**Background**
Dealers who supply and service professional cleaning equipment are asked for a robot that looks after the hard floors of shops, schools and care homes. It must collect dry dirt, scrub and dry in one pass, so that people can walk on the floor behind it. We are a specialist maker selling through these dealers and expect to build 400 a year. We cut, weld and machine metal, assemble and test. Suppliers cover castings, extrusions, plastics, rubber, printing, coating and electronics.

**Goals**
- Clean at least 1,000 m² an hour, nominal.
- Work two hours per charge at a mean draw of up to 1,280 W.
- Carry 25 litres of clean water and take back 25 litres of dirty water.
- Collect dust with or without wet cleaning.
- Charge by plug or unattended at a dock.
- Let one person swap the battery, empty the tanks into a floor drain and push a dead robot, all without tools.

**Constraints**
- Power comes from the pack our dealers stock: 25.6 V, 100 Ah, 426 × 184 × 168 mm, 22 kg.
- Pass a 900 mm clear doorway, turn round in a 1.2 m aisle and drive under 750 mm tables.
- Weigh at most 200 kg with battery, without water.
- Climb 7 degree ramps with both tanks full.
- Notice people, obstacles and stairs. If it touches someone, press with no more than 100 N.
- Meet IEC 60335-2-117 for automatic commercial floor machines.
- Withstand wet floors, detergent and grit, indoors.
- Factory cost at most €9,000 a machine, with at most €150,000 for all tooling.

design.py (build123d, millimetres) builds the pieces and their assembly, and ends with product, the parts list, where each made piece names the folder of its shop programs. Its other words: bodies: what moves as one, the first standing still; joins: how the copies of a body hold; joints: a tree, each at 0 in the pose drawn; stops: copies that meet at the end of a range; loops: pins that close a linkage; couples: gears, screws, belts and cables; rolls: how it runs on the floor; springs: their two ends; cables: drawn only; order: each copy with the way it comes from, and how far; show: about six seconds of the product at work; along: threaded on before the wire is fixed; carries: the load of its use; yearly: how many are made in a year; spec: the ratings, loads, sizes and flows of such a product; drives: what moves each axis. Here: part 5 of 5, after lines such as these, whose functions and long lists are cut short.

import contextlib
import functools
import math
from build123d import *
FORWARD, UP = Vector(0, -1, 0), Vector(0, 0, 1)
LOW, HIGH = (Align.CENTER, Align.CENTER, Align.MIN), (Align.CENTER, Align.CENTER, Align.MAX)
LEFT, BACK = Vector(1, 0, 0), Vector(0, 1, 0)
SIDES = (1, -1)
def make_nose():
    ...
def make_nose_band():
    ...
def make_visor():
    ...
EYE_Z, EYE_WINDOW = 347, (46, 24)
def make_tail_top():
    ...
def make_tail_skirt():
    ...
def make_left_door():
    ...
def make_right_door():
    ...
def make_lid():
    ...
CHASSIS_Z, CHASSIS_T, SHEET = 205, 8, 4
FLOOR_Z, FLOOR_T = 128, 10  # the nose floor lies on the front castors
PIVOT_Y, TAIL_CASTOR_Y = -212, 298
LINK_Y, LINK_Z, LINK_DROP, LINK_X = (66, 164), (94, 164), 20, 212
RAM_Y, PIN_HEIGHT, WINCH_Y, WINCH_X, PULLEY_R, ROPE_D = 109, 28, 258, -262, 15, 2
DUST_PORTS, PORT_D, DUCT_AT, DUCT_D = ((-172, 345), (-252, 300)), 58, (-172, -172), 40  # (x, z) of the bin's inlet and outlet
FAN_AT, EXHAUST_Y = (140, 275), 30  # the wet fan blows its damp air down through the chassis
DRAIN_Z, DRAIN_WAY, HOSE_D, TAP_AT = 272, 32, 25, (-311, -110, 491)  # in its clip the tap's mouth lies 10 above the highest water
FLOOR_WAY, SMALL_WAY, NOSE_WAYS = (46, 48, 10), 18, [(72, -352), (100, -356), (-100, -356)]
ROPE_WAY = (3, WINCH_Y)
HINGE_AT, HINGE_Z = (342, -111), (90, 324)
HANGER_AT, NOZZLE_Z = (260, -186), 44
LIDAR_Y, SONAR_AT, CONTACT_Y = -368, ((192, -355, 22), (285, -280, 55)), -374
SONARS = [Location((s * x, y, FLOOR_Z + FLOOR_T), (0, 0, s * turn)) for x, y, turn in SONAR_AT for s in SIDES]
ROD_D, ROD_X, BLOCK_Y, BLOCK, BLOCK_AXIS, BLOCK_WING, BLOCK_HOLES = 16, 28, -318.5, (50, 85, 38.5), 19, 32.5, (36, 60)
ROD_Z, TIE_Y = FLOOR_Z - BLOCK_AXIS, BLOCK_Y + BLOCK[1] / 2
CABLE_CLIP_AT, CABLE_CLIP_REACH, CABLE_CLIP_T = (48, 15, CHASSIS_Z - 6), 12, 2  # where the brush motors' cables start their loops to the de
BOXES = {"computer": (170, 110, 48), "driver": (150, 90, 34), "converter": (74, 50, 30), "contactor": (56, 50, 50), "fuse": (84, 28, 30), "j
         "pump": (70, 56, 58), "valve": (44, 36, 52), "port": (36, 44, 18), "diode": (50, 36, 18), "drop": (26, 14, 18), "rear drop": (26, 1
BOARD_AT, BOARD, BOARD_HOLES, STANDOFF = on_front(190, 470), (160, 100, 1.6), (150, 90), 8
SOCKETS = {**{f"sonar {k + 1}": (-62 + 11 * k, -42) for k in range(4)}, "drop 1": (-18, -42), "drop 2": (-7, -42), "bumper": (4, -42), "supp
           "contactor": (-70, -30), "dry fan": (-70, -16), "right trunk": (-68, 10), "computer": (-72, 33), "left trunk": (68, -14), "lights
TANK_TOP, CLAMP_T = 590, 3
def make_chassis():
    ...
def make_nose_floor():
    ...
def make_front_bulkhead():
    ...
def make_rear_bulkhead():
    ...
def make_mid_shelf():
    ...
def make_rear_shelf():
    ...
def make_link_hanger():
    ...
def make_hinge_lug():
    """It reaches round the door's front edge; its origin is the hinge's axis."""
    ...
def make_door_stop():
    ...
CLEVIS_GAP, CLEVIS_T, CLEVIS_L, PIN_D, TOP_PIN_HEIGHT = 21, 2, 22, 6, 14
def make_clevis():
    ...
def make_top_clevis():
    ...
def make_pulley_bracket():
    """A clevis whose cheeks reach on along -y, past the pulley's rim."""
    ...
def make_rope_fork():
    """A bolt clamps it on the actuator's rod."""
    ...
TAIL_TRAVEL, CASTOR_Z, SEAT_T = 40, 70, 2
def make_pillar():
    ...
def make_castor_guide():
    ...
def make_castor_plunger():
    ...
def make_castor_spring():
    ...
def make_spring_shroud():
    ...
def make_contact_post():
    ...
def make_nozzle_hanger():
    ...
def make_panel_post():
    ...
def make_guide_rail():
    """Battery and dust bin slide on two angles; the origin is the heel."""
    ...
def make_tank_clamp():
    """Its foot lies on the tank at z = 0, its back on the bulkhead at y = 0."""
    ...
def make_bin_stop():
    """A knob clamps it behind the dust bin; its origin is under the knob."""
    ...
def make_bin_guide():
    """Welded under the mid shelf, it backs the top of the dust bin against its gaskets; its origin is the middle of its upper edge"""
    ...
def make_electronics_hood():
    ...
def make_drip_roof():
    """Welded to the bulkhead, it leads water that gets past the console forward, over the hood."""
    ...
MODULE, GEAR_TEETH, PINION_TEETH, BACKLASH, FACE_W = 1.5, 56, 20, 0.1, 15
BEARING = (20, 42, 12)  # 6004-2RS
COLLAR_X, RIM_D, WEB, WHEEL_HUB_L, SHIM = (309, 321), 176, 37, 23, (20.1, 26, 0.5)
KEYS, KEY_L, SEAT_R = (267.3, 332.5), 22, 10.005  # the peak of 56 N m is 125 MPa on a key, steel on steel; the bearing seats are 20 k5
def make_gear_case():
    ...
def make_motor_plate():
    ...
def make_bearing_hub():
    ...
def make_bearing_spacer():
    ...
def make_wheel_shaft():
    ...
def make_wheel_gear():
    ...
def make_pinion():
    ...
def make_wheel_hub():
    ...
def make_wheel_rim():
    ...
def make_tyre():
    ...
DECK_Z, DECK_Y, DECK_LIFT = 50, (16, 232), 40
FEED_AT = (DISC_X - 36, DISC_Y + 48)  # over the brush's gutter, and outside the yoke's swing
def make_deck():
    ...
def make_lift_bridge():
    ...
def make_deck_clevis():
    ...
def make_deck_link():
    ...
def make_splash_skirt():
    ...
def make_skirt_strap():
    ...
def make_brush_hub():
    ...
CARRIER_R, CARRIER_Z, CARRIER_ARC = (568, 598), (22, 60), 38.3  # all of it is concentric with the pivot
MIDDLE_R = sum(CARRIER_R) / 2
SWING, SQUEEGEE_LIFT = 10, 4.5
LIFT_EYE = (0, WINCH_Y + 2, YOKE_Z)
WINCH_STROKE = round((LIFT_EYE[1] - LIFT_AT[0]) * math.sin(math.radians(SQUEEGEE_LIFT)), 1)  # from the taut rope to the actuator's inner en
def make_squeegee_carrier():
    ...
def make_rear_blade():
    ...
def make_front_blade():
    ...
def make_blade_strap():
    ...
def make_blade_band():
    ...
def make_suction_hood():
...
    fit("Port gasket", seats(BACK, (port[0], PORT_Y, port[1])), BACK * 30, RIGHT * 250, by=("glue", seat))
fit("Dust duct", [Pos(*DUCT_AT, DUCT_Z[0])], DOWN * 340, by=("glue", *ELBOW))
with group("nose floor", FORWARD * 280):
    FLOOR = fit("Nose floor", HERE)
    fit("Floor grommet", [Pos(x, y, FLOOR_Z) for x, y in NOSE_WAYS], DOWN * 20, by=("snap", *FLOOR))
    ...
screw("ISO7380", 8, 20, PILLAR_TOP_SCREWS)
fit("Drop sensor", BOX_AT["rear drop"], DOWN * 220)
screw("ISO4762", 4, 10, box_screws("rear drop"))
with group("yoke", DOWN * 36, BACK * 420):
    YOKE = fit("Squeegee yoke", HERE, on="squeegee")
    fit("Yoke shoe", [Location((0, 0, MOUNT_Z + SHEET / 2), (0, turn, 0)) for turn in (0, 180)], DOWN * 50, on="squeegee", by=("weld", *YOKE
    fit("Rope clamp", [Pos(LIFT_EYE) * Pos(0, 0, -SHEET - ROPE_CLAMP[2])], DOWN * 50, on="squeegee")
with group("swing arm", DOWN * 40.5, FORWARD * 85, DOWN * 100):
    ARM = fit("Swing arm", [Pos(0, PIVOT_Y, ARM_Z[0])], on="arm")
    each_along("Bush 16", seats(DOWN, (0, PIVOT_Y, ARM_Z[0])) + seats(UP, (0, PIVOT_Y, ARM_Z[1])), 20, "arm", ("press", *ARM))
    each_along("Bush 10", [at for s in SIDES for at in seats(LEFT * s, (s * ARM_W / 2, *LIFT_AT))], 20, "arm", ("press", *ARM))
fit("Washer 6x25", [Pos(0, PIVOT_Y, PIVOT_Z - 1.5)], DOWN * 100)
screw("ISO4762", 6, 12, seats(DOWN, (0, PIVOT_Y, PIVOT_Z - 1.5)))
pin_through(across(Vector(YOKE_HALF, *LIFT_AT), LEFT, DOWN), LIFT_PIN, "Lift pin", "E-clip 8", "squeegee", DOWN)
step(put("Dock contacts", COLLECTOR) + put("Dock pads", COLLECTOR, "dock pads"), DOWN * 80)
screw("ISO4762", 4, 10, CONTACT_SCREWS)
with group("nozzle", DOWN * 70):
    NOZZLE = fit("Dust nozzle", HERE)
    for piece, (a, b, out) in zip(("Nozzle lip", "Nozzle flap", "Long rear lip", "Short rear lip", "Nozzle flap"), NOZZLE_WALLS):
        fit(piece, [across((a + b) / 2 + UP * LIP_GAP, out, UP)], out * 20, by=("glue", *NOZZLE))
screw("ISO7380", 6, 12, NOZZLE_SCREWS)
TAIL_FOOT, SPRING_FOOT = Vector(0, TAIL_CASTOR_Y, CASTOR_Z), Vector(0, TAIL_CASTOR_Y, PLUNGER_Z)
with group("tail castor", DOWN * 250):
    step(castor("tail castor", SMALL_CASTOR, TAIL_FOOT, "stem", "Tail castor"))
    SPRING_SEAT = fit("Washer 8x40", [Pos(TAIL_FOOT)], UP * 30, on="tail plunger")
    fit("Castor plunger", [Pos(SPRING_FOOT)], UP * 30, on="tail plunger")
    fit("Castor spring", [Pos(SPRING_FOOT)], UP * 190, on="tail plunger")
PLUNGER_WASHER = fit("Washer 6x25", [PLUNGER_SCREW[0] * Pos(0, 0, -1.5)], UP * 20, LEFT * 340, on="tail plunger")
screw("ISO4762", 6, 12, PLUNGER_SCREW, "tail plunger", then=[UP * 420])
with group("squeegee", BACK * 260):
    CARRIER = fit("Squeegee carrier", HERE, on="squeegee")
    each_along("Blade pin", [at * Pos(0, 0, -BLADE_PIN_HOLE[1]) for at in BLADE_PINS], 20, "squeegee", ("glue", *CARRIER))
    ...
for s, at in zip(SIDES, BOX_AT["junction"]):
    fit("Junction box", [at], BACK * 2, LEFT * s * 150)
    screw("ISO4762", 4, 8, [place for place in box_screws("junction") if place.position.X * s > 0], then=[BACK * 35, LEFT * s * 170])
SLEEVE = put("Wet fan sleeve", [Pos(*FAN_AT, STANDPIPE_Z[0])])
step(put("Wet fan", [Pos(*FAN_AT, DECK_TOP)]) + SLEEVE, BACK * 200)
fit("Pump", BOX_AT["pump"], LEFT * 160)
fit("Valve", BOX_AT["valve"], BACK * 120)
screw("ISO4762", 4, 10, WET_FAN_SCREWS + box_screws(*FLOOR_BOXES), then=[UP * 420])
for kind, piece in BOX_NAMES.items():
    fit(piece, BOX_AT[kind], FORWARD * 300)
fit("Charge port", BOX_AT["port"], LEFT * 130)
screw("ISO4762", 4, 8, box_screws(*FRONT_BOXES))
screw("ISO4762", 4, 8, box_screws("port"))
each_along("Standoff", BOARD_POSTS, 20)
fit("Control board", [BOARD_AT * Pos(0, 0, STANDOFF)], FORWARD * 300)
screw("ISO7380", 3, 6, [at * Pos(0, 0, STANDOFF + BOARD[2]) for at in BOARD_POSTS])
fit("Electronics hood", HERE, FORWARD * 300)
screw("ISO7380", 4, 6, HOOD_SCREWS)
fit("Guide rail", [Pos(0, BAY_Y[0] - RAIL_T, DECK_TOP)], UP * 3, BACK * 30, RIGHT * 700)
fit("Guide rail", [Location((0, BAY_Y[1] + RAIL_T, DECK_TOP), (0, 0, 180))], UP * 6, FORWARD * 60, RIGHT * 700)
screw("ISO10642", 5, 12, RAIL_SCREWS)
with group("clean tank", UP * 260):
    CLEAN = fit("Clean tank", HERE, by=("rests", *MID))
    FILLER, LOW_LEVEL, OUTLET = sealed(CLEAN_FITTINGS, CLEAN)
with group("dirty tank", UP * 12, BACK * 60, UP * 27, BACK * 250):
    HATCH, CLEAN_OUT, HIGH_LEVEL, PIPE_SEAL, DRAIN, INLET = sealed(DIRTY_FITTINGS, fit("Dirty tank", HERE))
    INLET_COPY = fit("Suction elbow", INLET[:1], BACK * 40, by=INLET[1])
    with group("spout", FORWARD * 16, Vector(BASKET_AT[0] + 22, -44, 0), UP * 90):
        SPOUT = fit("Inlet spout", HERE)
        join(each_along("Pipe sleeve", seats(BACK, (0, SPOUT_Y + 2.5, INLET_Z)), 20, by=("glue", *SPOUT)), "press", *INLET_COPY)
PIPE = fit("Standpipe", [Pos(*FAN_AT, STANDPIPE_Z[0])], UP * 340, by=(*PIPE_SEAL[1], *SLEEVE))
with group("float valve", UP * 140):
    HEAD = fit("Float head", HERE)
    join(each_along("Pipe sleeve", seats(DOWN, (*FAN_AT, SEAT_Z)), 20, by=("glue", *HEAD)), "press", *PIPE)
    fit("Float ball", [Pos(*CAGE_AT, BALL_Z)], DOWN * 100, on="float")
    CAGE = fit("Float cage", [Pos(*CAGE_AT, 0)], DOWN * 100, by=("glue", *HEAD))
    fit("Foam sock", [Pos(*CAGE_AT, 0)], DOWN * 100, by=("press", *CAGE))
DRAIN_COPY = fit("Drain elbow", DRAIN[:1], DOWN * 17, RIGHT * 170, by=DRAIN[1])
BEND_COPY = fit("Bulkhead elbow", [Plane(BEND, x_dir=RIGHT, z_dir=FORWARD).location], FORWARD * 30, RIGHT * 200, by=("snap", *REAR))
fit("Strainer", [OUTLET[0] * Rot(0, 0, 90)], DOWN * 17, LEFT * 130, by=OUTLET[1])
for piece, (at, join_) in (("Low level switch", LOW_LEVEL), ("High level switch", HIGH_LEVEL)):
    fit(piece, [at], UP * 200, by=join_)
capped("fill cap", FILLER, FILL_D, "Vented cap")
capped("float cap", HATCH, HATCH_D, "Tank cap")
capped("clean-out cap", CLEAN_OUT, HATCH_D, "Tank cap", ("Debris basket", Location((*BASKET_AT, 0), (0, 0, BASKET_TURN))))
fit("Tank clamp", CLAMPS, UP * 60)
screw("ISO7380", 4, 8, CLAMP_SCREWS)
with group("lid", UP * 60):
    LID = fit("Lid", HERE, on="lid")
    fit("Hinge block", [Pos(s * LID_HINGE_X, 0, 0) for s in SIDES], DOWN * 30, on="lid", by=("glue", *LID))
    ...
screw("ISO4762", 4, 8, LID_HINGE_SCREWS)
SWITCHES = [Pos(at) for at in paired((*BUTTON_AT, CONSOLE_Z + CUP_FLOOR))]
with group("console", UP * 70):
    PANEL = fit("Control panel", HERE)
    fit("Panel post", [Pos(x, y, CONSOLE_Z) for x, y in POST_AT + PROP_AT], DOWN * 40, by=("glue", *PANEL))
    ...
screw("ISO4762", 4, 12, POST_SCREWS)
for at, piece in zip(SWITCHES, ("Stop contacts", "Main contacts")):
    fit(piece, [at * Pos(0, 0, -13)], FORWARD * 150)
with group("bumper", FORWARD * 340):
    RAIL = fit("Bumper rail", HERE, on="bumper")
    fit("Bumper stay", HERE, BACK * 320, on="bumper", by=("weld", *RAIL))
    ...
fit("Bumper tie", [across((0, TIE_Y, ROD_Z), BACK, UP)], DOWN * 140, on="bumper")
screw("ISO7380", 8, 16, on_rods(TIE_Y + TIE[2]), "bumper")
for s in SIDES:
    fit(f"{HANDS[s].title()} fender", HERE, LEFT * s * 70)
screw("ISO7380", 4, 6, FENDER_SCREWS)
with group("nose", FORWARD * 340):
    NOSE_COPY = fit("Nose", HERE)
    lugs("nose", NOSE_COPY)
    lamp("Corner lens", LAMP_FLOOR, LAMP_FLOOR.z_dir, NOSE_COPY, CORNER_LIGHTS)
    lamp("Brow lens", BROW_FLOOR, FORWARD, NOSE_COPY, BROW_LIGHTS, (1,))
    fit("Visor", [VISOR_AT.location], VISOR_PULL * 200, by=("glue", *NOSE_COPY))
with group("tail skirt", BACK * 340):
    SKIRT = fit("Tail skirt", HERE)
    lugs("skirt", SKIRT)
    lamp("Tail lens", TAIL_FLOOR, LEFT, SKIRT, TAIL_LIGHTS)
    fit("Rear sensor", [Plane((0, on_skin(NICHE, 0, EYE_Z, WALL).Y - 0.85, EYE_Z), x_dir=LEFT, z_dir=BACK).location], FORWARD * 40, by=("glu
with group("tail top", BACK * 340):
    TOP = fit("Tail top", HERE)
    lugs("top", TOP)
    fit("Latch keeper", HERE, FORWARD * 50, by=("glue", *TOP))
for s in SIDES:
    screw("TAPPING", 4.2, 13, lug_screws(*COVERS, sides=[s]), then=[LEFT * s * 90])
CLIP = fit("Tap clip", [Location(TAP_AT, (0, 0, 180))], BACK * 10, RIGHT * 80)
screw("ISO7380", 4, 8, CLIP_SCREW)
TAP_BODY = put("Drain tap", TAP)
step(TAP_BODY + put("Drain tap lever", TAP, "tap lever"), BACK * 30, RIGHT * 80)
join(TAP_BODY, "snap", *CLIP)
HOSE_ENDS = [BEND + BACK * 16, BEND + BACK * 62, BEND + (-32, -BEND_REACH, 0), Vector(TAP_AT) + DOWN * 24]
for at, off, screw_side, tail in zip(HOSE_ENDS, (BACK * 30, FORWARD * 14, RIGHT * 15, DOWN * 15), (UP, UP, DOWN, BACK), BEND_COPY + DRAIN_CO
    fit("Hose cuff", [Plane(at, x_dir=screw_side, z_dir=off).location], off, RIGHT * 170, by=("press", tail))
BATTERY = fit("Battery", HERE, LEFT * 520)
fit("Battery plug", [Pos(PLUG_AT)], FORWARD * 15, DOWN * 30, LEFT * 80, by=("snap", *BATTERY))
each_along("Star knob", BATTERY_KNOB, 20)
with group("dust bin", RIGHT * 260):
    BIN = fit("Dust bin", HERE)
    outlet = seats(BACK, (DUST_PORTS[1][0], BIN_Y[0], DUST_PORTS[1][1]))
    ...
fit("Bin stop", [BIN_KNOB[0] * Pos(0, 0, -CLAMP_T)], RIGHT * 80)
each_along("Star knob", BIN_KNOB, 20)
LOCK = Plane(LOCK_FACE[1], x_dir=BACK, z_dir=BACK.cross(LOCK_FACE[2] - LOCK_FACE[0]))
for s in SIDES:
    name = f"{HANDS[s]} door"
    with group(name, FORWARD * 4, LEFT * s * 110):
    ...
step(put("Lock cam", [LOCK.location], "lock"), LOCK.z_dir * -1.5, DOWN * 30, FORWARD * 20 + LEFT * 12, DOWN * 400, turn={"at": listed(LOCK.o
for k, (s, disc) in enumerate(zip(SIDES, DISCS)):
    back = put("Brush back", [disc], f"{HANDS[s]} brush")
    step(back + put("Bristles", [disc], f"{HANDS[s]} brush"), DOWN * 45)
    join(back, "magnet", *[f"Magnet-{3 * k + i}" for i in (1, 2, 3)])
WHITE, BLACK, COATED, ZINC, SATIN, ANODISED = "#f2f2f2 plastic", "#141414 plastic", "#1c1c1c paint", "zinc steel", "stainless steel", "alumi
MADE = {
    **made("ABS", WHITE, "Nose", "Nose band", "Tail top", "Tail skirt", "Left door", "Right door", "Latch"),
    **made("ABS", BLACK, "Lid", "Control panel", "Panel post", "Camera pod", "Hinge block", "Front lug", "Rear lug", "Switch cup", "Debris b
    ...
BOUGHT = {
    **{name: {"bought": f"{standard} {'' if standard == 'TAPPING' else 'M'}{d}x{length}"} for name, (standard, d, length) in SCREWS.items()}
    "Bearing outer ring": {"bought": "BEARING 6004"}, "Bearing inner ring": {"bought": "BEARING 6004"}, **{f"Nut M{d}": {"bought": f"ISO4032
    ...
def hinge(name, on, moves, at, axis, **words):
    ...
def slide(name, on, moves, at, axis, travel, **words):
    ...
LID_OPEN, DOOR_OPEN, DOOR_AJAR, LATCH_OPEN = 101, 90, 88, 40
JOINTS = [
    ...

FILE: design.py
    hinge("latch", "lid", "latch", (0, *LATCH_AXIS), RIGHT, range=[0, LATCH_OPEN], holds_by="hand"),
    # A magnet on a steel stop holds each door shut, and it is swung by hand
    hinge("left door", "frame", "left door", (*HINGE_AT, HINGE_Z[0]), DOWN, range=[0, DOOR_OPEN], after={"lock": 90}, holds_by="hand"),
    hinge("right door", "frame", "right door", (-HINGE_AT[0], HINGE_AT[1], HINGE_Z[0]), UP, range=[0, DOOR_OPEN], holds_by="hand"),
    hinge("lock", "left door", "lock", LOCK.origin, -LOCK.z_dir, range=[0, 90], holds_by=["Lock plug-1", "Lock barrel-1"]),
    slide("stop button", "frame", "stop button", SWITCHES[0].position, DOWN, STOP_TRAVEL, holds_by=["Stop button head-1", "Stop button-1"]),
    hinge("main switch", "frame", "main switch", SWITCHES[1].position, DOWN, range=[0, 90], holds_by=["Main switch knob-1", "Main switch-1"]),
    hinge("drain tap", "frame", "tap lever", Vector(TAP_AT) + UP * TAP_STEM_Z, BACK, range=[0, 90], holds_by=["Drain tap lever-1", "Drain tap-1"]),
    slide("float", "frame", "float", (*CAGE_AT, BALL_Z), UP, round(SEAT_Z - math.sqrt((BALL_D / 2) ** 2 - 15**2) - BALL_Z, 1), holds_by="load"),
]
LOOPS = [{"between": ["deck", "deck rod"], "at": listed(RAM_FOOT), "axis": [1, 0, 0]},
         *[{"between": [name, "deck"], "at": [s * (LINK_X + 4), LINK_Y[1], z - LINK_DROP], "axis": [1, 0, 0]} for name, (s, z) in list(LINKS.items())[1:]]]
COUPLES = [*[{"follows": f"{hand} pinion", "drive": f"{hand} wheel", "ratio": -GEAR_TEETH / PINION_TEETH, "between": [f"Pinion-{k}", f"Wheel gear-{k}"]} for k, hand in enumerate(HANDS.values(), 1)],
           {"follows": "squeegee lift", "drive": "squeegee actuator", "ratio": SQUEEGEE_LIFT / WINCH_STROKE, "cable": True},
           *[{"follows": f"{hand} brake lever", "drive": "brake release", "ratio": BRAKE_SWING / RELEASE_SWING, "cable": True} for hand in HANDS.values()]]
# 250 W at 3000 rpm is 0.8 N m: a wheel gets 28 N m, and a brush 10 N m at 200 rpm. The controller keeps to 0.6 m/s, and speeds up by 0.5 m/s2 at most.
DRIVEN = [*[{"joint": f"{hand} wheel", "by": [f"Wheel gearbox-{k}", f"Wheel motor shaft-{k}"], "rated": 28, "peak": 56, "speed": 344, "brake": True} for k, hand in enumerate(HANDS.values(), 1)],
          *[{"joint": f"{hand} brush", "by": [f"Brush gearbox-{k}", f"Brush motor shaft-{k}"], "rated": 10, "peak": 20, "speed": 1200} for k, hand in enumerate(HANDS.values(), 1)],
          {"joint": "deck lift", "by": ["Deck actuator-1", "Deck actuator rod-1"], "rated": 750, "peak": 750, "speed": 10, "brake": True},
          {"joint": "squeegee actuator", "by": ["Squeegee actuator-1", "Squeegee actuator rod-1"], "rated": 300, "peak": 300, "speed": 10, "brake": True},
          {"joint": "dock pads", "by": ["Dock contacts-1", "Dock pads-1"], "rated": 20, "peak": 20, "speed": 100}]
STOPS = [*[{"joint": "squeegee swing", "at": s * SWING, "between": ["Squeegee yoke-1", "Swing buffer-1"]} for s in SIDES],
         {"joint": "tail spring", "at": 0, "between": PLUNGER_WASHER + GUIDE_BUSH}, {"joint": "tail spring", "at": TAIL_TRAVEL, "between": SPRING_SEAT + FOOT_BUSH},
         {"joint": "bumper", "at": 0, "between": ["Bumper tie-1", BALL_BUSHES[0]]}, {"joint": "bumper", "at": BUMPER_TRAVEL, "between": [BUMPER_STOPS[0], ROD_WASHERS[0]]}]
SPRINGS = [{"copy": "Castor spring-1", "from": ["tail plunger", listed(SPRING_FOOT)], "to": ["frame", [0, TAIL_CASTOR_Y, CHASSIS_Z]]},
           *[{"copy": f"Bumper spring-{k}", "from": ["bumper", [s * ROD_X, STAY_Y, ROD_Z]], "to": ["frame", [s * ROD_X, SPRING_Y, ROD_Z]]} for k, s in enumerate(SIDES, 1)]]


# ---------------------------------------------------------------- cables and hoses
def cable(d, finish, *corners, start="frame", end="frame", bend=4):
    """It runs straight from corner to corner, and rounds each from bend diameters away, or less where the two runs are short."""
    points = [Vector(p) for p in corners]
    runs_ = [b - a for a, b in zip(points, points[1:])]
    room = [run.length * (0.95 if k in (0, len(runs_) - 1) else 0.48) for k, run in enumerate(runs_)]
    through = [[start, listed(points[0]), listed(runs_[0].normalized())]]
    for k, corner in enumerate(points[1:-1]):
        reach = min(room[k], room[k + 1], bend * d)
        through += [["frame", listed(corner + run.normalized() * reach * side), listed(run.normalized())] for run, side in ((runs_[k], -1), (runs_[k + 1], 1))]
    if end != "frame" and len(through) > 2:
        through[-1][0] = end
    return {"d": d, "finish": finish, "through": [*through, [end, listed(points[-1]), listed(runs_[-1].normalized())]]}


def side_of(s, *points):
    return [(s * x, y, z) for x, y, z in points]


PLUS, MINUS, POWER, SIGNAL, TUBE = "red rubber", "black rubber", "orange rubber", "grey rubber", "#7fb2d9 plastic"
HOSE_Y, HOSE_Z = PIVOT_Y + MIDDLE_R, CARRIER_Z[1] + 45
LIGHT_AT = [(at * Pos(0, 0, LIGHT[2])).position for at in PLACES["Light"]]


def plug(name, out=34):
    """The last two points of a cable that ends in a socket of the control board."""
    return [(BOARD_AT * Pos(*SOCKETS[name], STANDOFF + BOARD[2] + z)).position for z in (out, 1)]


def up_to(name, lane):
    """From the nose, through the chassis and up in front of the drivers."""
    x = 112 + 5 * lane
    return [(x, -184, 185), (x, -184, 300), (plug(name)[0].X, -184, 390), *plug(name, 38)]


CABLES = [
    # lift rope, suction hose (corrugated, with push-on cuffs), drain hoses and feed tubes
    {"d": ROPE_D, "finish": SATIN, "through": [["squeegee rod", listed(WINCH_EYE + LEFT * (PIN_HEIGHT - CLEVIS_T - ROPE_STOP[2])), [1, 0, 0]], ["frame", listed(PULLEY_AT + UP * PULLEY_R), [1, 0, 0]],
                                               ["frame", listed(PULLEY_AT + LEFT * PULLEY_R), [0, 0, -1]], ["frame", [*ROPE_WAY, CHASSIS_Z], [0, 0, -1]], ["squeegee", LIFT_EYE, [0, 0, -1]],
                                               ["squeegee", listed(Vector(LIFT_EYE) + DOWN * (SHEET + ROPE_CLAMP[2])), [0, 0, -1]]]},
    {"d": 44, "finish": MINUS, "through": [["squeegee", [0, HOSE_Y, HOSE_Z], [0, 0.1, 1]], ["frame", [0, DIRTY_Y[1] + 26, INLET_Z - 28], [0, 0, 1]]]},
    cable(HOSE_D + 6, TUBE, HOSE_ENDS[1], HOSE_ENDS[0]),
    {"d": HOSE_D + 6, "finish": TUBE, "through": [["frame", listed(at), way] for at, way in (
        (HOSE_ENDS[2], [-1, 0, 0]), ((-268, 107, DRAIN_Z), [-1, 0, 0]), ((-319, 107, 325), [0, 0, 1]), ((-319, 107, 430), [0, 0, 1]), ((-319, 56, 484), [0, -1, 0]),
        ((-319, -1, 443), [0, -0.28, -0.96]), ((-319, -56, 403), [0, -1, 0]), ((-313, -109, 450), [0.1, 0, 1]), (HOSE_ENDS[3], [0, 0, 1]))]},
    # Bowden cables from the release lever to the brakes
    cable(5, MINUS, (-310, -118, 171), (-265, -118, 171), (-215, -72, 157), (-116, -72, 157), (-106, -72, 157), (-96, -72, 157), start="brake release", end="right brake lever", bend=12),
    cable(5, MINUS, (-310, -124, 171), (-265, -124, 171), (-215, -142, 146), (225, -142, 146), (225, -72, 157), (116, -72, 157), (106, -72, 157), (96, -72, 157),
          start="brake release", end="left brake lever", bend=12),
    cable(6, TUBE, (236, 99, 364), (215, 99, 364), (215, 99, 280), (215, 165, 280), (250.5, 201.1, 292), (250.5, 201.1, 271)),
    cable(6, TUBE, (268.8, 227.3, 271), (268.8, 227.3, 290), (200, 207, 290), (30, 207, 290), (30, 324, 290), (30, 324, 226), (-50, 324, 226), (-72, 316, 226), (-91, 316, 226)),
    cable(6, TUBE, (-91, 304, 226), (-50, 304, 224), (-28, 276.5, 220), (45, 276.5, 220), (50, 245, 232), (65, 215, 232), (65, 215, 180), (128, 226, 165), (*FEED_AT, 100), (*FEED_AT, 66), end="deck"),
    cable(6, TUBE, (-91, 292, 226), (-65, 292, 222), (-65, 245, 222), (-65, 215, 234), (-65, 215, 180), (-128, 226, 165), *side_of(-1, (*FEED_AT, 100), (*FEED_AT, 66)), end="deck"),
    # battery, fuse, contactor, drivers and converter
    cable(8, PLUS, PLUG_AT + (0, -PLUG_L, 6), (318, -118, 304.5), (318, -150, 304.5), (322, -166, 282), (288, -166, 280), (242, -155, 272)),
    cable(8, MINUS, PLUG_AT + (0, -PLUG_L, -6), (318, -118, 295.5), (318, -148, 295.5), (322, -172, 268), (288, -174, 268), (250, -180, 268), (200, -180, 290), (200, -155, 305)),
    cable(8, PLUS, (158, -152, 262), (103, -152, 262)),
    *[cable(6, colour, (x0, -160, 293), (x1, -160, 305)) for colour, x0, x1 in ((PLUS, 58, 58), (PLUS, 96, 122))],
    cable(6, MINUS, (115, -156, 322), (67, -156, 322)),
    cable(6, MINUS, (210, -150, 305), (210, -150, 282)),
    cable(4, POWER, (170, -166, 268), (170, -192, 268), (-45, -192, 268), (-45, -166, 268)),
    cable(4, POWER, (-60, -166, 280), (-60, -180, 284), (-60, -178, 415)),
    cable(6, POWER, (222, -160, 282), (222, -160, 292), (222, -180, 298), *plug("supply")),
    cable(3, SIGNAL, (92, -178, 293), (92, -178, 420), *plug("contactor")),
    cable(4, SIGNAL, (77, -172, 503), *plug("computer", 26)),
    cable(4, SIGNAL, (50, -150, 395), (50, -150, 415)),
    cable(4, SIGNAL, (248, -164, 395), *plug("drivers", 18)),
    # charging
    cable(8, POWER, (303, 143, 312), (303, 160, 345), (310, 160, 436), (310, -166, 436), (278, -170, 432), (276, -186, 380), (276, -186, 300), (235, -166, 268)),
    cable(3, SIGNAL, (294, 143, 286), (280, 143, 290), (280, 143, 281)),
    cable(8, POWER, (30, -354, 50), (30, -335, 50), (72, -352, 72), (72, -352, 165), (62, -340, 178), (62, -262, 178), (62, -262, 156)),
    cable(8, POWER, (94, -262, 156), (94, -262, 180), (143, -215, 172), (143, -172, 175), (143, -172, 250), (160, -160, 262)),
    cable(3, SIGNAL, (-30, -354, 50), (-30, -335, 50), (-98, -353, 85), (-98, -353, 170), (-40, -300, 170), *up_to("dock", 7)),
    # motors: phases and Hall sensors, then brake and encoder
    *[cable(8, POWER, (20 + s * 15, -152, 305), (20 + s * 15, -152, 180), (s * 150, -90, 170), (s * 150, -28, 157)) for s in SIDES],
    *[cable(5, SIGNAL, (20 + s * 5, -152, 305), (20 + s * 5, -152, 165), (s * 86, -80, 157), (s * 86, -26, 157)) for s in SIDES],
    *[cable(8, POWER, (126 + s * 6, -152, 305), (126 + s * 6, -152, 173 + s * 4), *side_of(s, *[Vector(CABLE_CLIP_AT) + BACK * y for y in (-75, 47)]), (s * 140, 72, 150), (s * 151, 90, 160), (s * 151, 123, 160), end="deck") for s in SIDES],
    cable(5, POWER, (-252, -202, 300), (-252, -225, 300), (-160, -215, 420), (-140, -166, 420), (-102, -172, 412), (-80, -172, 405), (80, -172, 405), (96, -186, 454), *plug("dry fan", 40)),
    # trunks to the junction boxes, and what these feed
    cable(10, POWER, *plug("left trunk", 26)[::-1], (290, -166, 441), (317, -166, 443), (317, 175, 443), (312, 175, 256), (290, 160, 256)),
    cable(8, SIGNAL, *plug("right trunk", 24)[::-1], (92, -160, 470), (92, -158, 405), (-100, -160, 406), (-150, -168, 440), (-298, -168, 440), (-296, 175, 440), (-312, 175, 256), (-290, 160, 256)),
    cable(4, SIGNAL, (240, 155, 281), (240, 155, 295), (-240, 155, 295), (-240, 155, 281)),
    cable(5, POWER, (245, 168, 268), (245, 182, 275), (215, 205, 275), (190, 242, 270)),
    cable(4, POWER, (250, 168, 240), (250, 185, 240), (222, 218, 241)),
    cable(4, POWER, (-250, 168, 240), (-250, 190, 240), (-235, 225, 232), (-233, 238, 236)),
    cable(4, POWER, (-242, 168, 250), (-238, 222, 246), (-140, 226, 248), (-130, 230, 272), (-115, 296, 272), (-115, 298, 262)),
    cable(4, POWER, (-234, 160, 272), (-227, 164, 272), (-227, 164, 294), (-180, 164, 294), (-60, 150, 280), (0, 150, 245), (0, 130, 245), (-38, 109, 245), (-38, 109, 274)),
    *[cable(4, SIGNAL, (-285, 168, 270), (-302, 185, 272), (-302, 185, 607), (x, y, 614), (x, y, TANK_TOP + 11)) for x, y in LEVEL_AT[1:]],

    cable(4, SIGNAL, (-290, 160, 266), (-304, 165, 280), (-304, 160, 430), (-298, 145, 446), (-296, 100, 446), (-294, 60, 470), (-294, 60, 608), (*LEVEL_AT[0], 614), (*LEVEL_AT[0], TANK_TOP + 11)),
    cable(3, SIGNAL, (-275, 168, 272), (-275, 230, 285), (-235, 325, 290), (-150, 382, 290), (-70, 414, 335), (-27, 420, EYE_Z)),
    *[cable(4, SIGNAL, *side_of(s, (286, 168, 275), (304, 200, 285)), at) for s, at in zip(SIDES, LIGHT_AT[5:])],
    # sensors, console and front lights
    cable(5, SIGNAL, (0, LIDAR_Y + LIDAR[0] / 2, 160), (0, -300, 178), (25, -184, 185), (25, -180, 415)),
    *[cable(3, SIGNAL, (at * Pos(0, SONAR[1] / 2, 20)).position, (at * Pos(0, 34, 26)).position, (at.position.X * 0.4, -290, 185), *up_to(f"sonar {k + 1}", k)) for k, at in enumerate(SONARS)],
    *[cable(3, SIGNAL, *side_of(s, *run)) for s in SIDES for run in (((330, -216, 116), (300, -270, 116), (258, -329, 116)), ((256, -341, 116), (200, -378, 116), (108, -394, 116)))],
    *[cable(3, SIGNAL, *side_of(s, (102, -391, 116), (102, -358, 116), (102, -358, 172), (120, -300, 180)), *up_to(f"drop {k + 1}", 4 + k)) for k, s in enumerate(SIDES)],
    *[cable(3, SIGNAL, *side_of(s, (312, 180, 194), (307, 208, 194), (307, 208, 228), (285, 168, 238))) for s in SIDES],
    *[cable(3, SIGNAL, *side_of(s, (76, -301, 116), (76, -330, 116), (98, -353, 112), (98, -357, 160), (108, -300, 172)), *up_to("bumper", 6)) for s in SIDES],
    # The console's cables hang in drip loops in front of the roof, and rise into the hood
    cable(5, SIGNAL, (0, -225, 615), (0, -225, 560), (-130, -225, 500), (-130, -170, 500), (-93, -160, 512)),
    cable(3, SIGNAL, (0, -314, CAMERA_Z), (0, -295, CAMERA_Z), (0, -285, 570), (-138, -235, 496), (-138, -164, 504), (-93, -154, 518)),
    cable(4, SIGNAL, (151, -221, 570), (151, -240, 570), (305, -222, 495), (305, -175, 505), (270, -175, 526), (151, -175, 526), *plug("stop", 24)),
    cable(4, SIGNAL, (-151, -221, 570), (-151, -238, 570), (-146, -215, 500), (-128, -172, 508), (-104, -172, 531), (-80, -190, 531), (134, -190, 531), *plug("main switch", 26)),
    cable(4, SIGNAL, (-146, -214, 556), (-156, -222, 500), (-135, -165, 426), (-104, -165, 426), (-104, -178, 320), (-72, -180, 286), (-72, -166, 284)),
    *[cable(4, SIGNAL, a, a + BACK * 25, b + BACK * 25, b) for a, b in zip(*[[LIGHT_AT[k] for k in ks] for ks in ((1, 2, 3, 4), (2, 3, 4, 0))])],
    cable(4, SIGNAL, LIGHT_AT[0], (250, -300, 313), (310, -190, 449), (296, -166, 449), (278, -166, 449), *plug("lights", 24)),
]


def placed(piece, shape):
    return [at * shape for at in PLACES[piece]]


if __name__ == "__main__":
    assembly = Compound(children=[
        *placed("Nose", make_nose()),  # Nose
        *placed("Nose band", make_nose_band()),  # Nose band
        *placed("Tail top", make_tail_top()),  # Tail top
        *placed("Tail skirt", make_tail_skirt()),  # Tail skirt
        *placed("Left door", make_left_door()),  # Left door
        *placed("Right door", make_right_door()),  # Right door
        *placed("Visor", make_visor()),  # Visor
        *placed("Lid", make_lid()),  # Lid
        *placed("Control panel", make_control_panel()),  # Control panel
        *placed("Corner lens", make_corner_lens()),  # Corner lens
        *placed("Brow lens", make_brow_lens()),  # Brow lens
        *placed("Tail lens", make_tail_lens()),  # Tail lens
        *placed("Chassis", make_chassis()),  # Chassis
        *placed("Nose floor", make_nose_floor()),  # Nose floor
        *placed("Front bulkhead", make_front_bulkhead()),  # Front bulkhead
        *placed("Rear bulkhead", make_rear_bulkhead()),  # Rear bulkhead
        *placed("Mid shelf", make_mid_shelf()),  # Mid shelf
        *placed("Rear shelf", make_rear_shelf()),  # Rear shelf
        *placed("Link hanger", make_link_hanger()),  # Link hanger
        *placed("Hinge lug", make_hinge_lug()),  # Hinge lug
        *placed("Door stop", make_door_stop()),  # Door stop
        *placed("Clevis", make_clevis()),  # Clevis
        *placed("Bumper rail", make_bumper_rail()),  # Bumper rail
        *placed("Bumper stay", make_bumper_stay()),  # Bumper stay
        *placed("Guide rail", make_guide_rail()),  # Guide rail
        *placed("Castor guide", make_castor_guide()),  # Castor guide
        *placed("Deck link", make_deck_link()),  # Deck link
        *placed("Pillar", make_pillar()),  # Pillar
        *placed("Contact post", make_contact_post()),  # Contact post
        *placed("Castor plunger", make_castor_plunger()),  # Castor plunger
        *placed("Castor spring", make_castor_spring()),  # Castor spring
        *placed("Nozzle hanger", make_nozzle_hanger()),  # Nozzle hanger
        *placed("Bearing spacer", make_bearing_spacer()),  # Bearing spacer
        *placed("Wheel shaft", make_wheel_shaft()),  # Wheel shaft
        *placed("Wheel gear", make_wheel_gear()),  # Wheel gear
        *placed("Pinion", make_pinion()),  # Pinion
        *placed("Gear case", make_gear_case()),  # Gear case
        *placed("Motor plate", make_motor_plate()),  # Motor plate
        *placed("Bearing hub", make_bearing_hub()),  # Bearing hub
        *placed("Wheel rim", make_wheel_rim()),  # Wheel rim
        *placed("Brush hub", make_brush_hub()),  # Brush hub
        *placed("Swing arm", make_swing_arm()),  # Swing arm
        *placed("Squeegee carrier", make_squeegee_carrier()),  # Squeegee carrier
        *placed("Electronics hood", make_electronics_hood()),  # Electronics hood
        *placed("Left fender", make_left_fender()),  # Left fender
        *placed("Right fender", make_right_fender()),  # Right fender
        *placed("Tank clamp", make_tank_clamp()),  # Tank clamp
        *placed("Bin stop", make_bin_stop()),  # Bin stop
        *placed("Bin guide", make_bin_guide()),  # Bin guide
        *placed("Deck", make_deck()),  # Deck
        *placed("Lift bridge", make_lift_bridge()),  # Lift bridge
        *placed("Deck clevis", make_deck_clevis()),  # Deck clevis
        *placed("Rope fork", make_rope_fork()),  # Rope fork
        *placed("Skirt strap", make_skirt_strap()),  # Skirt strap
        *placed("Blade band", make_blade_band()),  # Blade band
        *placed("Left squeegee mount", make_left_squeegee_mount()),  # Left squeegee mount
        *placed("Right squeegee mount", make_right_squeegee_mount()),  # Right squeegee mount
        *placed("Squeegee yoke", make_squeegee_yoke()),  # Squeegee yoke
        *placed("Dust nozzle", make_dust_nozzle()),  # Dust nozzle
        *placed("Blade strap", make_blade_strap()),  # Blade strap
        *placed("Pivot post", make_pivot_post()),  # Pivot post
        *placed("Roller sleeve", make_roller_sleeve()),  # Roller sleeve
        *placed("Tyre", make_tyre()),  # Tyre
        *placed("Swing buffer", make_swing_buffer()),  # Swing buffer
        *placed("Splash skirt", make_splash_skirt()),  # Splash skirt
        *placed("Nozzle lip", make_nozzle_lip()),  # Nozzle lip
        *placed("Nozzle flap", make_nozzle_flap()),  # Nozzle flap
        *placed("Rear blade", make_rear_blade()),  # Rear blade
        *placed("Front blade", make_front_blade()),  # Front blade
        *placed("Bumper strip", make_bumper_strip()),  # Bumper strip
        *placed("Port gasket", make_port_gasket()),  # Port gasket
        *placed("Tip roller", make_tip_roller()),  # Tip roller
        *placed("Cable pulley", make_cable_pulley()),  # Cable pulley
        *placed("Panel post", make_panel_post()),  # Panel post
        *placed("Clean tank", make_clean_tank()),  # Clean tank
        *placed("Dirty tank", make_dirty_tank()),  # Dirty tank
        *placed("Dust bin", make_dust_bin()),  # Dust bin
        *placed("Standpipe", make_standpipe()),  # Standpipe
        *placed("Dust duct", make_dust_duct()),  # Dust duct
        *placed("Suction hood", make_suction_hood()),  # Suction hood
        *placed("Actuator saddle", make_actuator_saddle()),  # Actuator saddle
        *placed("Float head", make_float_head()),  # Float head
        *placed("Float cage", make_float_cage()),  # Float cage
        *placed("Port flange", make_port_flange()),  # Port flange
        *placed("Camera pod", make_camera_pod()),  # Camera pod
        *placed("Hinge block", make_hinge_block()),  # Hinge block
        *placed("Latch cradle", make_latch_cradle()),  # Latch cradle
        *placed("Latch keeper", make_latch_keeper()),  # Latch keeper
        *placed("Left door rail", make_left_door_rail()),  # Left door rail
        *placed("Right door rail", make_right_door_rail()),  # Right door rail
        *placed("Front lug", make_front_lug()),  # Front lug
        *placed("Rear lug", make_rear_lug()),  # Rear lug
        *placed("Latch", make_latch()),  # Latch
        *placed("Spring shroud", make_spring_shroud()),  # Spring shroud
        *placed("Drip roof", make_drip_roof()),  # Drip roof
        *placed("Top clevis", make_top_clevis()),  # Top clevis
        *placed("Pulley bracket", make_pulley_bracket()),  # Pulley bracket
        *placed("Bumper tie", make_bumper_tie()),  # Bumper tie
        *placed("Bumper spring", make_bumper_spring()),  # Bumper spring
        *placed("Bumper stop", make_bumper_stop()),  # Bumper stop
        *placed("Front pad", make_front_pad()),  # Front pad
        *placed("Left corner pad", make_left_corner_pad()),  # Left corner pad
        *placed("Right corner pad", make_right_corner_pad()),  # Right corner pad
        *placed("Left end pad", make_left_end_pad()),  # Left end pad
        *placed("Right end pad", make_right_end_pad()),  # Right end pad
        *placed("Wheel hub", make_wheel_hub()),  # Wheel hub
        *placed("Yoke shoe", make_yoke_shoe()),  # Yoke shoe
        *placed("End plug", make_end_plug()),  # End plug
        *placed("Long rear lip", make_long_rear_lip()),  # Long rear lip
        *placed("Short rear lip", make_short_rear_lip()),  # Short rear lip
        *placed("Inlet spout", make_inlet_spout()),  # Inlet spout
        *placed("Debris basket", make_debris_basket()),  # Debris basket
        *placed("Switch cup", make_switch_cup()),  # Switch cup
        *placed("Control board", make_control_board()),  # Control board
        *placed("Bearing outer ring", make_ring(27.2, BEARING[1], BEARING[2])),  # Bearing outer ring
        *placed("Bearing inner ring", make_ring(BEARING[0], 27, BEARING[2])),  # Bearing inner ring
        *placed("Shaft seal", make_ring(25, 42, 7)),  # Shaft seal
        *placed("Circlip 42", make_bore_circlip(44.5, 1.75, 4.1, 5.9, 7.1, 2.5)),  # Circlip 42
        *placed("Circlip 20", make_shaft_circlip(19, 1.2, 2.6, 4, 4, 3.6, 2)),  # Circlip 20
        *placed("Circlip 14", make_shaft_circlip(13.4, 1, 2.1, 3.5, 3.4, 3.3, 1.7)),  # Circlip 14
        *placed("Shim", make_ring(*SHIM)),  # Shim
        *placed("Case dowel", make_round(5, 12)),  # Case dowel
        *placed("Keeper pin", make_round(4, 24)),  # Keeper pin
        *placed("E-clip 5", make_clip(5, 11, 0.7, 4.1)),  # E-clip 5
        *placed("E-clip 8", make_clip(8, 16, 1, 6.5)),  # E-clip 8
        *placed("Key 6x6x22", make_key(6, KEY_L)),  # Key 6x6x22
        *placed("Key 5x5x16", make_key(5, 16)),  # Key 5x5x16
        *placed("Key 5x5x18", make_key(5, 18)),  # Key 5x5x18
        *placed("Washer 5x20", make_ring(5.3, 20, 1.2)),  # Washer 5x20
        *placed("Washer 6x18", make_ring(6.4, 18, 1.6)),  # Washer 6x18
        *placed("Washer 6x25", make_ring(6.4, 25, 1.5)),  # Washer 6x25
        *placed("Washer 8x24", make_ring(8.4, 24, 2)),  # Washer 8x24
        *placed("Washer 8x40", make_ring(8.4, 40, SEAT_T)),  # Washer 8x40
        *placed("Washer M16", make_ring(17, 30, 3)),  # Washer M16
        *placed("Ball bush", make_ball_bush()),  # Ball bush
        *placed("Bumper rod", make_bumper_rod()),  # Bumper rod
        *placed("Rail buffer", make_foot(*RAIL_BUFFER)),  # Rail buffer
        *placed("Nut M6", make_nut(6)),  # Nut M6
        *placed("Nut M8", make_nut(8)),  # Nut M8
        *placed("Blade pin", make_round(4, 14)),  # Blade pin
        *placed("Rope stop", make_ring(*ROPE_STOP)),  # Rope stop
        *placed("Rope clamp", make_ring(*ROPE_CLAMP)),  # Rope clamp
        *placed("Fairlead", make_revolved(FAIRLEAD)),  # Fairlead
        *placed("Bush 8", make_bush(8, 7.5, 15)),  # Bush 8
        *placed("Bush 10", make_bush(10, 15, 18)),  # Bush 10
        *placed("Bush 16", make_bush(16, 12, 24)),  # Bush 16
        *placed("Shoulder screw", make_shoulder_screw()),  # Shoulder screw
        *placed("Fork pin", make_clevis_pin(*FORK_PIN)),  # Fork pin
        *placed("Lift pin", make_clevis_pin(*LIFT_PIN)),  # Lift pin
        *placed("Latch pin", make_round(4, 14)),  # Latch pin
        *placed("Dust elbow", make_pipe_elbow()),  # Dust elbow
        *placed("Drive stud", make_round(6, 14)),  # Drive stud
        *placed("Magnet", make_round(12, 3)),  # Magnet
        *placed("Lid buffer", make_round(10, 3, HIGH)),  # Lid buffer
        *placed("Standoff", make_standoff()),  # Standoff
        *placed("Star knob", make_star_knob(16)),  # Star knob
        *placed("Long star knob", make_star_knob(20)),  # Long star knob
        *placed("Wheel gearbox", make_wheel_gearbox()),  # Wheel gearbox
        *placed("Wheel motor", make_wheel_motor_part(1)),  # Wheel motor
        *placed("Wheel brake", make_wheel_brake()),  # Wheel brake
        *placed("Brake lever", make_brake_lever()),  # Brake lever
        *placed("Brake release", make_release_base()),  # Brake release
        *placed("Brake release lever", make_release_lever()),  # Brake release lever
        *placed("Wheel encoder", make_wheel_motor_part(3)),  # Wheel encoder
        *placed("Wheel motor shaft", make_wheel_motor_shaft()),  # Wheel motor shaft
        *placed("Brush gearbox", make_brush_gearbox()),  # Brush gearbox
        *placed("Brush motor", make_brush_motor()),  # Brush motor
        *placed("Brush motor shaft", make_brush_motor_shaft()),  # Brush motor shaft
        *placed("Brush back", make_brush_back()),  # Brush back
        *placed("Bristles", make_bristles()),  # Bristles
        *placed("Deck actuator", make_actuator()),  # Deck actuator
        *placed("Deck actuator rod", make_actuator_rod()),  # Deck actuator rod
        *placed("Squeegee actuator", make_actuator()),  # Squeegee actuator
        *placed("Squeegee actuator rod", make_actuator_rod()),  # Squeegee actuator rod
        *placed("Wet fan", make_wet_fan()),  # Wet fan
        *placed("Wet fan sleeve", make_ring(*SLEEVE_RING)),  # Wet fan sleeve
        *placed("Dry fan", make_dry_fan()),  # Dry fan
        *placed("Pump", make_pump()),  # Pump
        *placed("Valve", make_valve()),  # Valve
        *placed("Castor plate", make_castor_plate()),  # Castor plate
        *placed("Castor fork", make_castor_fork(BIG_CASTOR)),  # Castor fork
        *placed("Castor wheel", make_castor_wheel(BIG_CASTOR)),  # Castor wheel
        *placed("Tail castor stem", make_castor_stem(TAIL_STEM)),  # Tail castor stem
        *placed("Tail castor fork", make_castor_fork(SMALL_CASTOR)),  # Tail castor fork
        *placed("Tail castor wheel", make_castor_wheel(SMALL_CASTOR)),  # Tail castor wheel
        *placed("Small castor stem", make_castor_stem(STEM)),  # Small castor stem
        *placed("Small castor fork", make_castor_fork(SMALL_CASTOR)),  # Small castor fork
        *placed("Small castor wheel", make_castor_wheel(SMALL_CASTOR)),  # Small castor wheel
        *placed("Battery", make_battery()),  # Battery
        *placed("Battery plug", make_battery_plug()),  # Battery plug
        *placed("Charge diode", make_box(BOXES["diode"])),  # Charge diode
        *placed("Computer", make_box(BOXES["computer"], 14)),  # Computer
        *placed("Motor driver", make_box(BOXES["driver"], 12)),  # Motor driver
        *placed("Converter", make_box(BOXES["converter"], 6)),  # Converter
        *placed("Contactor", make_box(BOXES["contactor"])),  # Contactor
        *placed("Fuse holder", make_box(BOXES["fuse"])),  # Fuse holder
        *placed("Junction box", make_box(BOXES["junction"])),  # Junction box
        *placed("Charge port", make_charge_port()),  # Charge port
        *placed("Dock contacts", make_dock_housing()),  # Dock contacts
        *placed("Dock pads", make_dock_pads()),  # Dock pads
        *placed("Drop sensor", make_box(BOXES["drop"])),  # Drop sensor
        *placed("Bumper switch", make_box(BOXES["switch"])),  # Bumper switch
        *placed("Lidar", make_lidar()),  # Lidar
        *placed("Sonar", make_sonar()),  # Sonar
        *placed("Light", make_light()),  # Light
        *placed("Display", make_display()),  # Display
        *placed("Camera", make_camera()),  # Camera
        *placed("Rear sensor", make_rear_sensor()),  # Rear sensor
        *placed("Stop button", make_switch_body()),  # Stop button
        *placed("Stop button head", make_stop_head()),  # Stop button head
        *placed("Main switch", make_switch_body()),  # Main switch
        *placed("Main switch knob", make_selector()),  # Main switch knob
        *placed("Switch nut", make_ring(22, 29, 6)),  # Switch nut
        *placed("Stop contacts", make_contact_block()),  # Stop contacts
        *placed("Main contacts", make_contact_block()),  # Main contacts
        *placed("Lock barrel", make_lock_barrel()),  # Lock barrel
        *placed("Lock plug", make_lock_plug()),  # Lock plug
        *placed("Lock cam", make_lock_cam()),  # Lock cam
        *placed("Lock nut", make_lock_nut()),  # Lock nut
        *placed("Lid hinge foot", make_hinge_foot()),  # Lid hinge foot
        *placed("Lid hinge leaf", make_hinge_leaf()),  # Lid hinge leaf
        *placed("Tank neck 112", make_tank_neck(FILL_D)),  # Tank neck 112
        *placed("Tank neck 140", make_tank_neck(HATCH_D)),  # Tank neck 140
        *placed("Tank cap", make_tank_cap(HATCH_D)),  # Tank cap
        *placed("Bin cap", make_tank_cap(FILL_D)),  # Bin cap
        *placed("Vented cap", make_tank_cap(FILL_D, 2)),  # Vented cap
        *placed("Pipe sleeve", make_ring(*SLEEVE_RING)),  # Pipe sleeve
        *placed("Foam sock", make_revolved(FOAM_SOCK)),  # Foam sock
        *placed("Low level switch", make_level_switch(LEVEL_L[0])),  # Low level switch
        *placed("High level switch", make_level_switch(LEVEL_L[1])),  # High level switch
        *placed("Tank seal 16", make_tank_seal(16)),  # Tank seal 16
        *placed("Tank seal 30", make_tank_seal(30)),  # Tank seal 30
        *placed("Tank seal 40", make_tank_seal(40)),  # Tank seal 40
        *placed("Tank seal 112", make_tank_seal(FILL_D)),  # Tank seal 112
        *placed("Tank seal 140", make_tank_seal(HATCH_D)),  # Tank seal 140
        *placed("Suction elbow", make_suction_elbow()),  # Suction elbow

        *placed("Drain elbow", make_elbow(barbed(15), 30, HOSE_D, BEND_REACH, 32, 2)),  # Drain elbow
        *placed("Bulkhead elbow", make_elbow(BULKHEAD_FOOT, HOSE_D + 0.4, HOSE_D, BEND_REACH, 40, 2)),  # Bulkhead elbow
        *placed("Drain tap", make_drain_tap()),  # Drain tap
        *placed("Drain tap lever", make_drain_tap_lever()),  # Drain tap lever
        *placed("Tap clip", make_tap_clip()),  # Tap clip
        *placed("Cable clip", make_cable_clip()),  # Cable clip
        *placed("Hose cuff", make_hose_cuff()),  # Hose cuff
        *placed("Strainer", make_strainer()),  # Strainer
        *placed("Cable grommet", make_grommet(26, 20, SHEET)),  # Cable grommet
        *placed("Tube grommet", make_grommet(SMALL_WAY, 12, CHASSIS_T)),  # Tube grommet
        *placed("Floor grommet", make_grommet(SMALL_WAY, 12, FLOOR_T)),  # Floor grommet
        *placed("Edge trim", make_edge_trim()),  # Edge trim
        *placed("Dust filter collar", make_revolved(FILTER_COLLAR)),  # Dust filter collar
        *placed("Dust filter", make_revolved(FILTER)),  # Dust filter
        *placed("Feed fitting", make_revolved(FEED_FITTING)),  # Feed fitting
        *placed("Float ball", make_ball()),  # Float ball
        *placed("Countersunk screw M5x12", make_screw("ISO10642", 5, 12)),  # Countersunk screw M5x12
        *placed("Cap screw M4x8", make_screw("ISO4762", 4, 8)),  # Cap screw M4x8
        *placed("Cap screw M4x10", make_screw("ISO4762", 4, 10)),  # Cap screw M4x10
        *placed("Cap screw M4x12", make_screw("ISO4762", 4, 12)),  # Cap screw M4x12
        *placed("Cap screw M4x40", make_screw("ISO4762", 4, 40)),  # Cap screw M4x40
        *placed("Cap screw M5x12", make_screw("ISO4762", 5, 12)),  # Cap screw M5x12
        *placed("Cap screw M5x16", make_screw("ISO4762", 5, 16)),  # Cap screw M5x16
        *placed("Cap screw M6x12", make_screw("ISO4762", 6, 12)),  # Cap screw M6x12
        *placed("Cap screw M6x16", make_screw("ISO4762", 6, 16)),  # Cap screw M6x16
        *placed("Cap screw M6x30", make_screw("ISO4762", 6, 30)),  # Cap screw M6x30
        *placed("Cap screw M6x40", make_screw("ISO4762", 6, 40)),  # Cap screw M6x40
        *placed("Cap screw M8x12", make_screw("ISO4762", 8, 12)),  # Cap screw M8x12
        *placed("Button screw M3x6", make_screw("ISO7380", 3, 6)),  # Button screw M3x6
        *placed("Button screw M4x6", make_screw("ISO7380", 4, 6)),  # Button screw M4x6
        *placed("Button screw M4x8", make_screw("ISO7380", 4, 8)),  # Button screw M4x8
        *placed("Button screw M4x10", make_screw("ISO7380", 4, 10)),  # Button screw M4x10
        *placed("Button screw M4x16", make_screw("ISO7380", 4, 16)),  # Button screw M4x16
        *placed("Button screw M5x12", make_screw("ISO7380", 5, 12)),  # Button screw M5x12
        *placed("Button screw M5x16", make_screw("ISO7380", 5, 16)),  # Button screw M5x16
        *placed("Button screw M6x12", make_screw("ISO7380", 6, 12)),  # Button screw M6x12
        *placed("Button screw M6x16", make_screw("ISO7380", 6, 16)),  # Button screw M6x16
        *placed("Button screw M8x16", make_screw("ISO7380", 8, 16)),  # Button screw M8x16
        *placed("Button screw M8x20", make_screw("ISO7380", 8, 20)),  # Button screw M8x20
        *placed("Tapping screw 2.9x9.5", make_screw("TAPPING", 2.9, 9.5)),  # Tapping screw 2.9x9.5
        *placed("Tapping screw 4.2x13", make_screw("TAPPING", 4.2, 13)),  # Tapping screw 4.2x13
    ])


product = {
    "name": "Autonomous scrubber-dryer",
    "yearly": 400,
    "pieces": {**MADE, **BOUGHT},
    "bodies": BODIES,
    "joins": JOINS,
    "joints": JOINTS,
    "stops": STOPS,
    "springs": SPRINGS,
    "loops": LOOPS,
    "couples": COUPLES,
    "drives": DRIVEN,
    "rolls": {"along": [0, -1, 0], "wheels": [["left wheel", "Tyre-1"], ["right wheel", "Tyre-2"]]},
    # Rails. Battery 25.6 V, plug, 80 A fuse, contactor: both motor drivers, on 16 mm2.
    #   Traction driver, 2 x 30 A: the wheel motors (25 A peak) on the orange cables, their brakes and encoders on the grey ones.
    #   Brush driver, 2 x 30 A: the brush motors (25 A peak), on loops to the deck.
    # The battery's minus runs to both drivers, and from them to the busbar in the fuse holder, where all the orange cables return.
    # Battery 25.6 V, 20 A fuse: converter and control board. The main switch feeds the board's regulators and the converter's remote-on input (0.5 A).
    #   The stop button's two contacts, in series, feed the contactor's coil and the board's two bridges (2 A each), which drive the actuators through the
    #   right trunk: 4.2 A at most. The board switches contactor, pump, valve, lights and the dock's solenoid, and passes power and an enable line to the
    #   dry fan (4 A) and, through the left trunk, to the wet fan (6 A). Each branch has a fuse of its own on the board: main switch 2 A, stop button 5 A,
    #   coil 1 A, small loads 3 A, dry fan 7 A, wet fan 10 A.
    # Charging, 35 A on 4 mm2 silicone cores, 40 A fuse: from the port, or from the dock's collector, whose diode keeps its pads dead.
    # 12 V, 10 A, from the converter: computer, and from it lidar, display and camera.
    # 5 V, 1 A, and 3.3 V, on the board: sonars, drop sensors, rear sensor, level switches and bumper. CAN links board, computer and drivers.
    #   The two bumper switches lie in series, and so do the three front drop sensors of each side, and the two rear ones with the rear sensor:
    #   a push, a drop or a broken wire opens the chain and stops the wheels. A link between the junction boxes takes 5 V and the rear chain
    #   to the left drop sensor and to the port's pilot contact, so that the wheels stand while a charger is plugged in.
    "cables": CABLES,
    "order": STEPS[0],
    "show": [
        {"move": {"deck lift": DECK_LIFT, "squeegee actuator": WINCH_STROKE, "dock pads": PAD_TRAVEL}, "seconds": 0.8},
        {"move": {"deck lift": 0, "squeegee actuator": 0, "dock pads": 0, "roll": 100}, "seconds": 1},
        {"move": {"roll": 700, "left brush": 1440, "right brush": -1440, "squeegee swing": SWING - 2}, "seconds": 2.5, "steady": True},
        {"move": {"roll": 720, "bumper": 20}, "seconds": 0.3},
        {"move": {"roll": 660, "bumper": 0, "latch": LATCH_OPEN, "lock": 90, "squeegee swing": 0}, "seconds": 0.5},
        {"move": {"lid": 80, "left door": 80}, "seconds": 1.3},
    ],
    "carries": [{"on": ["Clean tank-1"], "newtons": 250}, {"on": ["Dirty tank-1"], "newtons": 250}],
    "spec": {"size": [900, 790, 640], "grams": 175000, "volts": 25.6, "watts": 1280, "run_hours": 2,
             "flows": [{"of": "air", "bar": 0.1, "in": [*DUCT_AT, NOZZLE_Z], "out": [DUST_PORTS[0][0], BIN_Y[0] + 20, DUST_PORTS[0][1]], "bore": 30},
                       {"of": "air", "bar": 0.1, "in": [0, DIRTY_Y[1], INLET_Z], "out": [CAGE_AT[0] - 50, CAGE_AT[1], BALL_Z], "bore": 25},
                       {"of": "air", "bar": 0.1, "in": [*CAGE_AT, SEAT_Z - 10], "out": [*FAN_AT, STANDPIPE_Z[0] + 5], "open": {"float": 0}, "bore": 20}]},
}
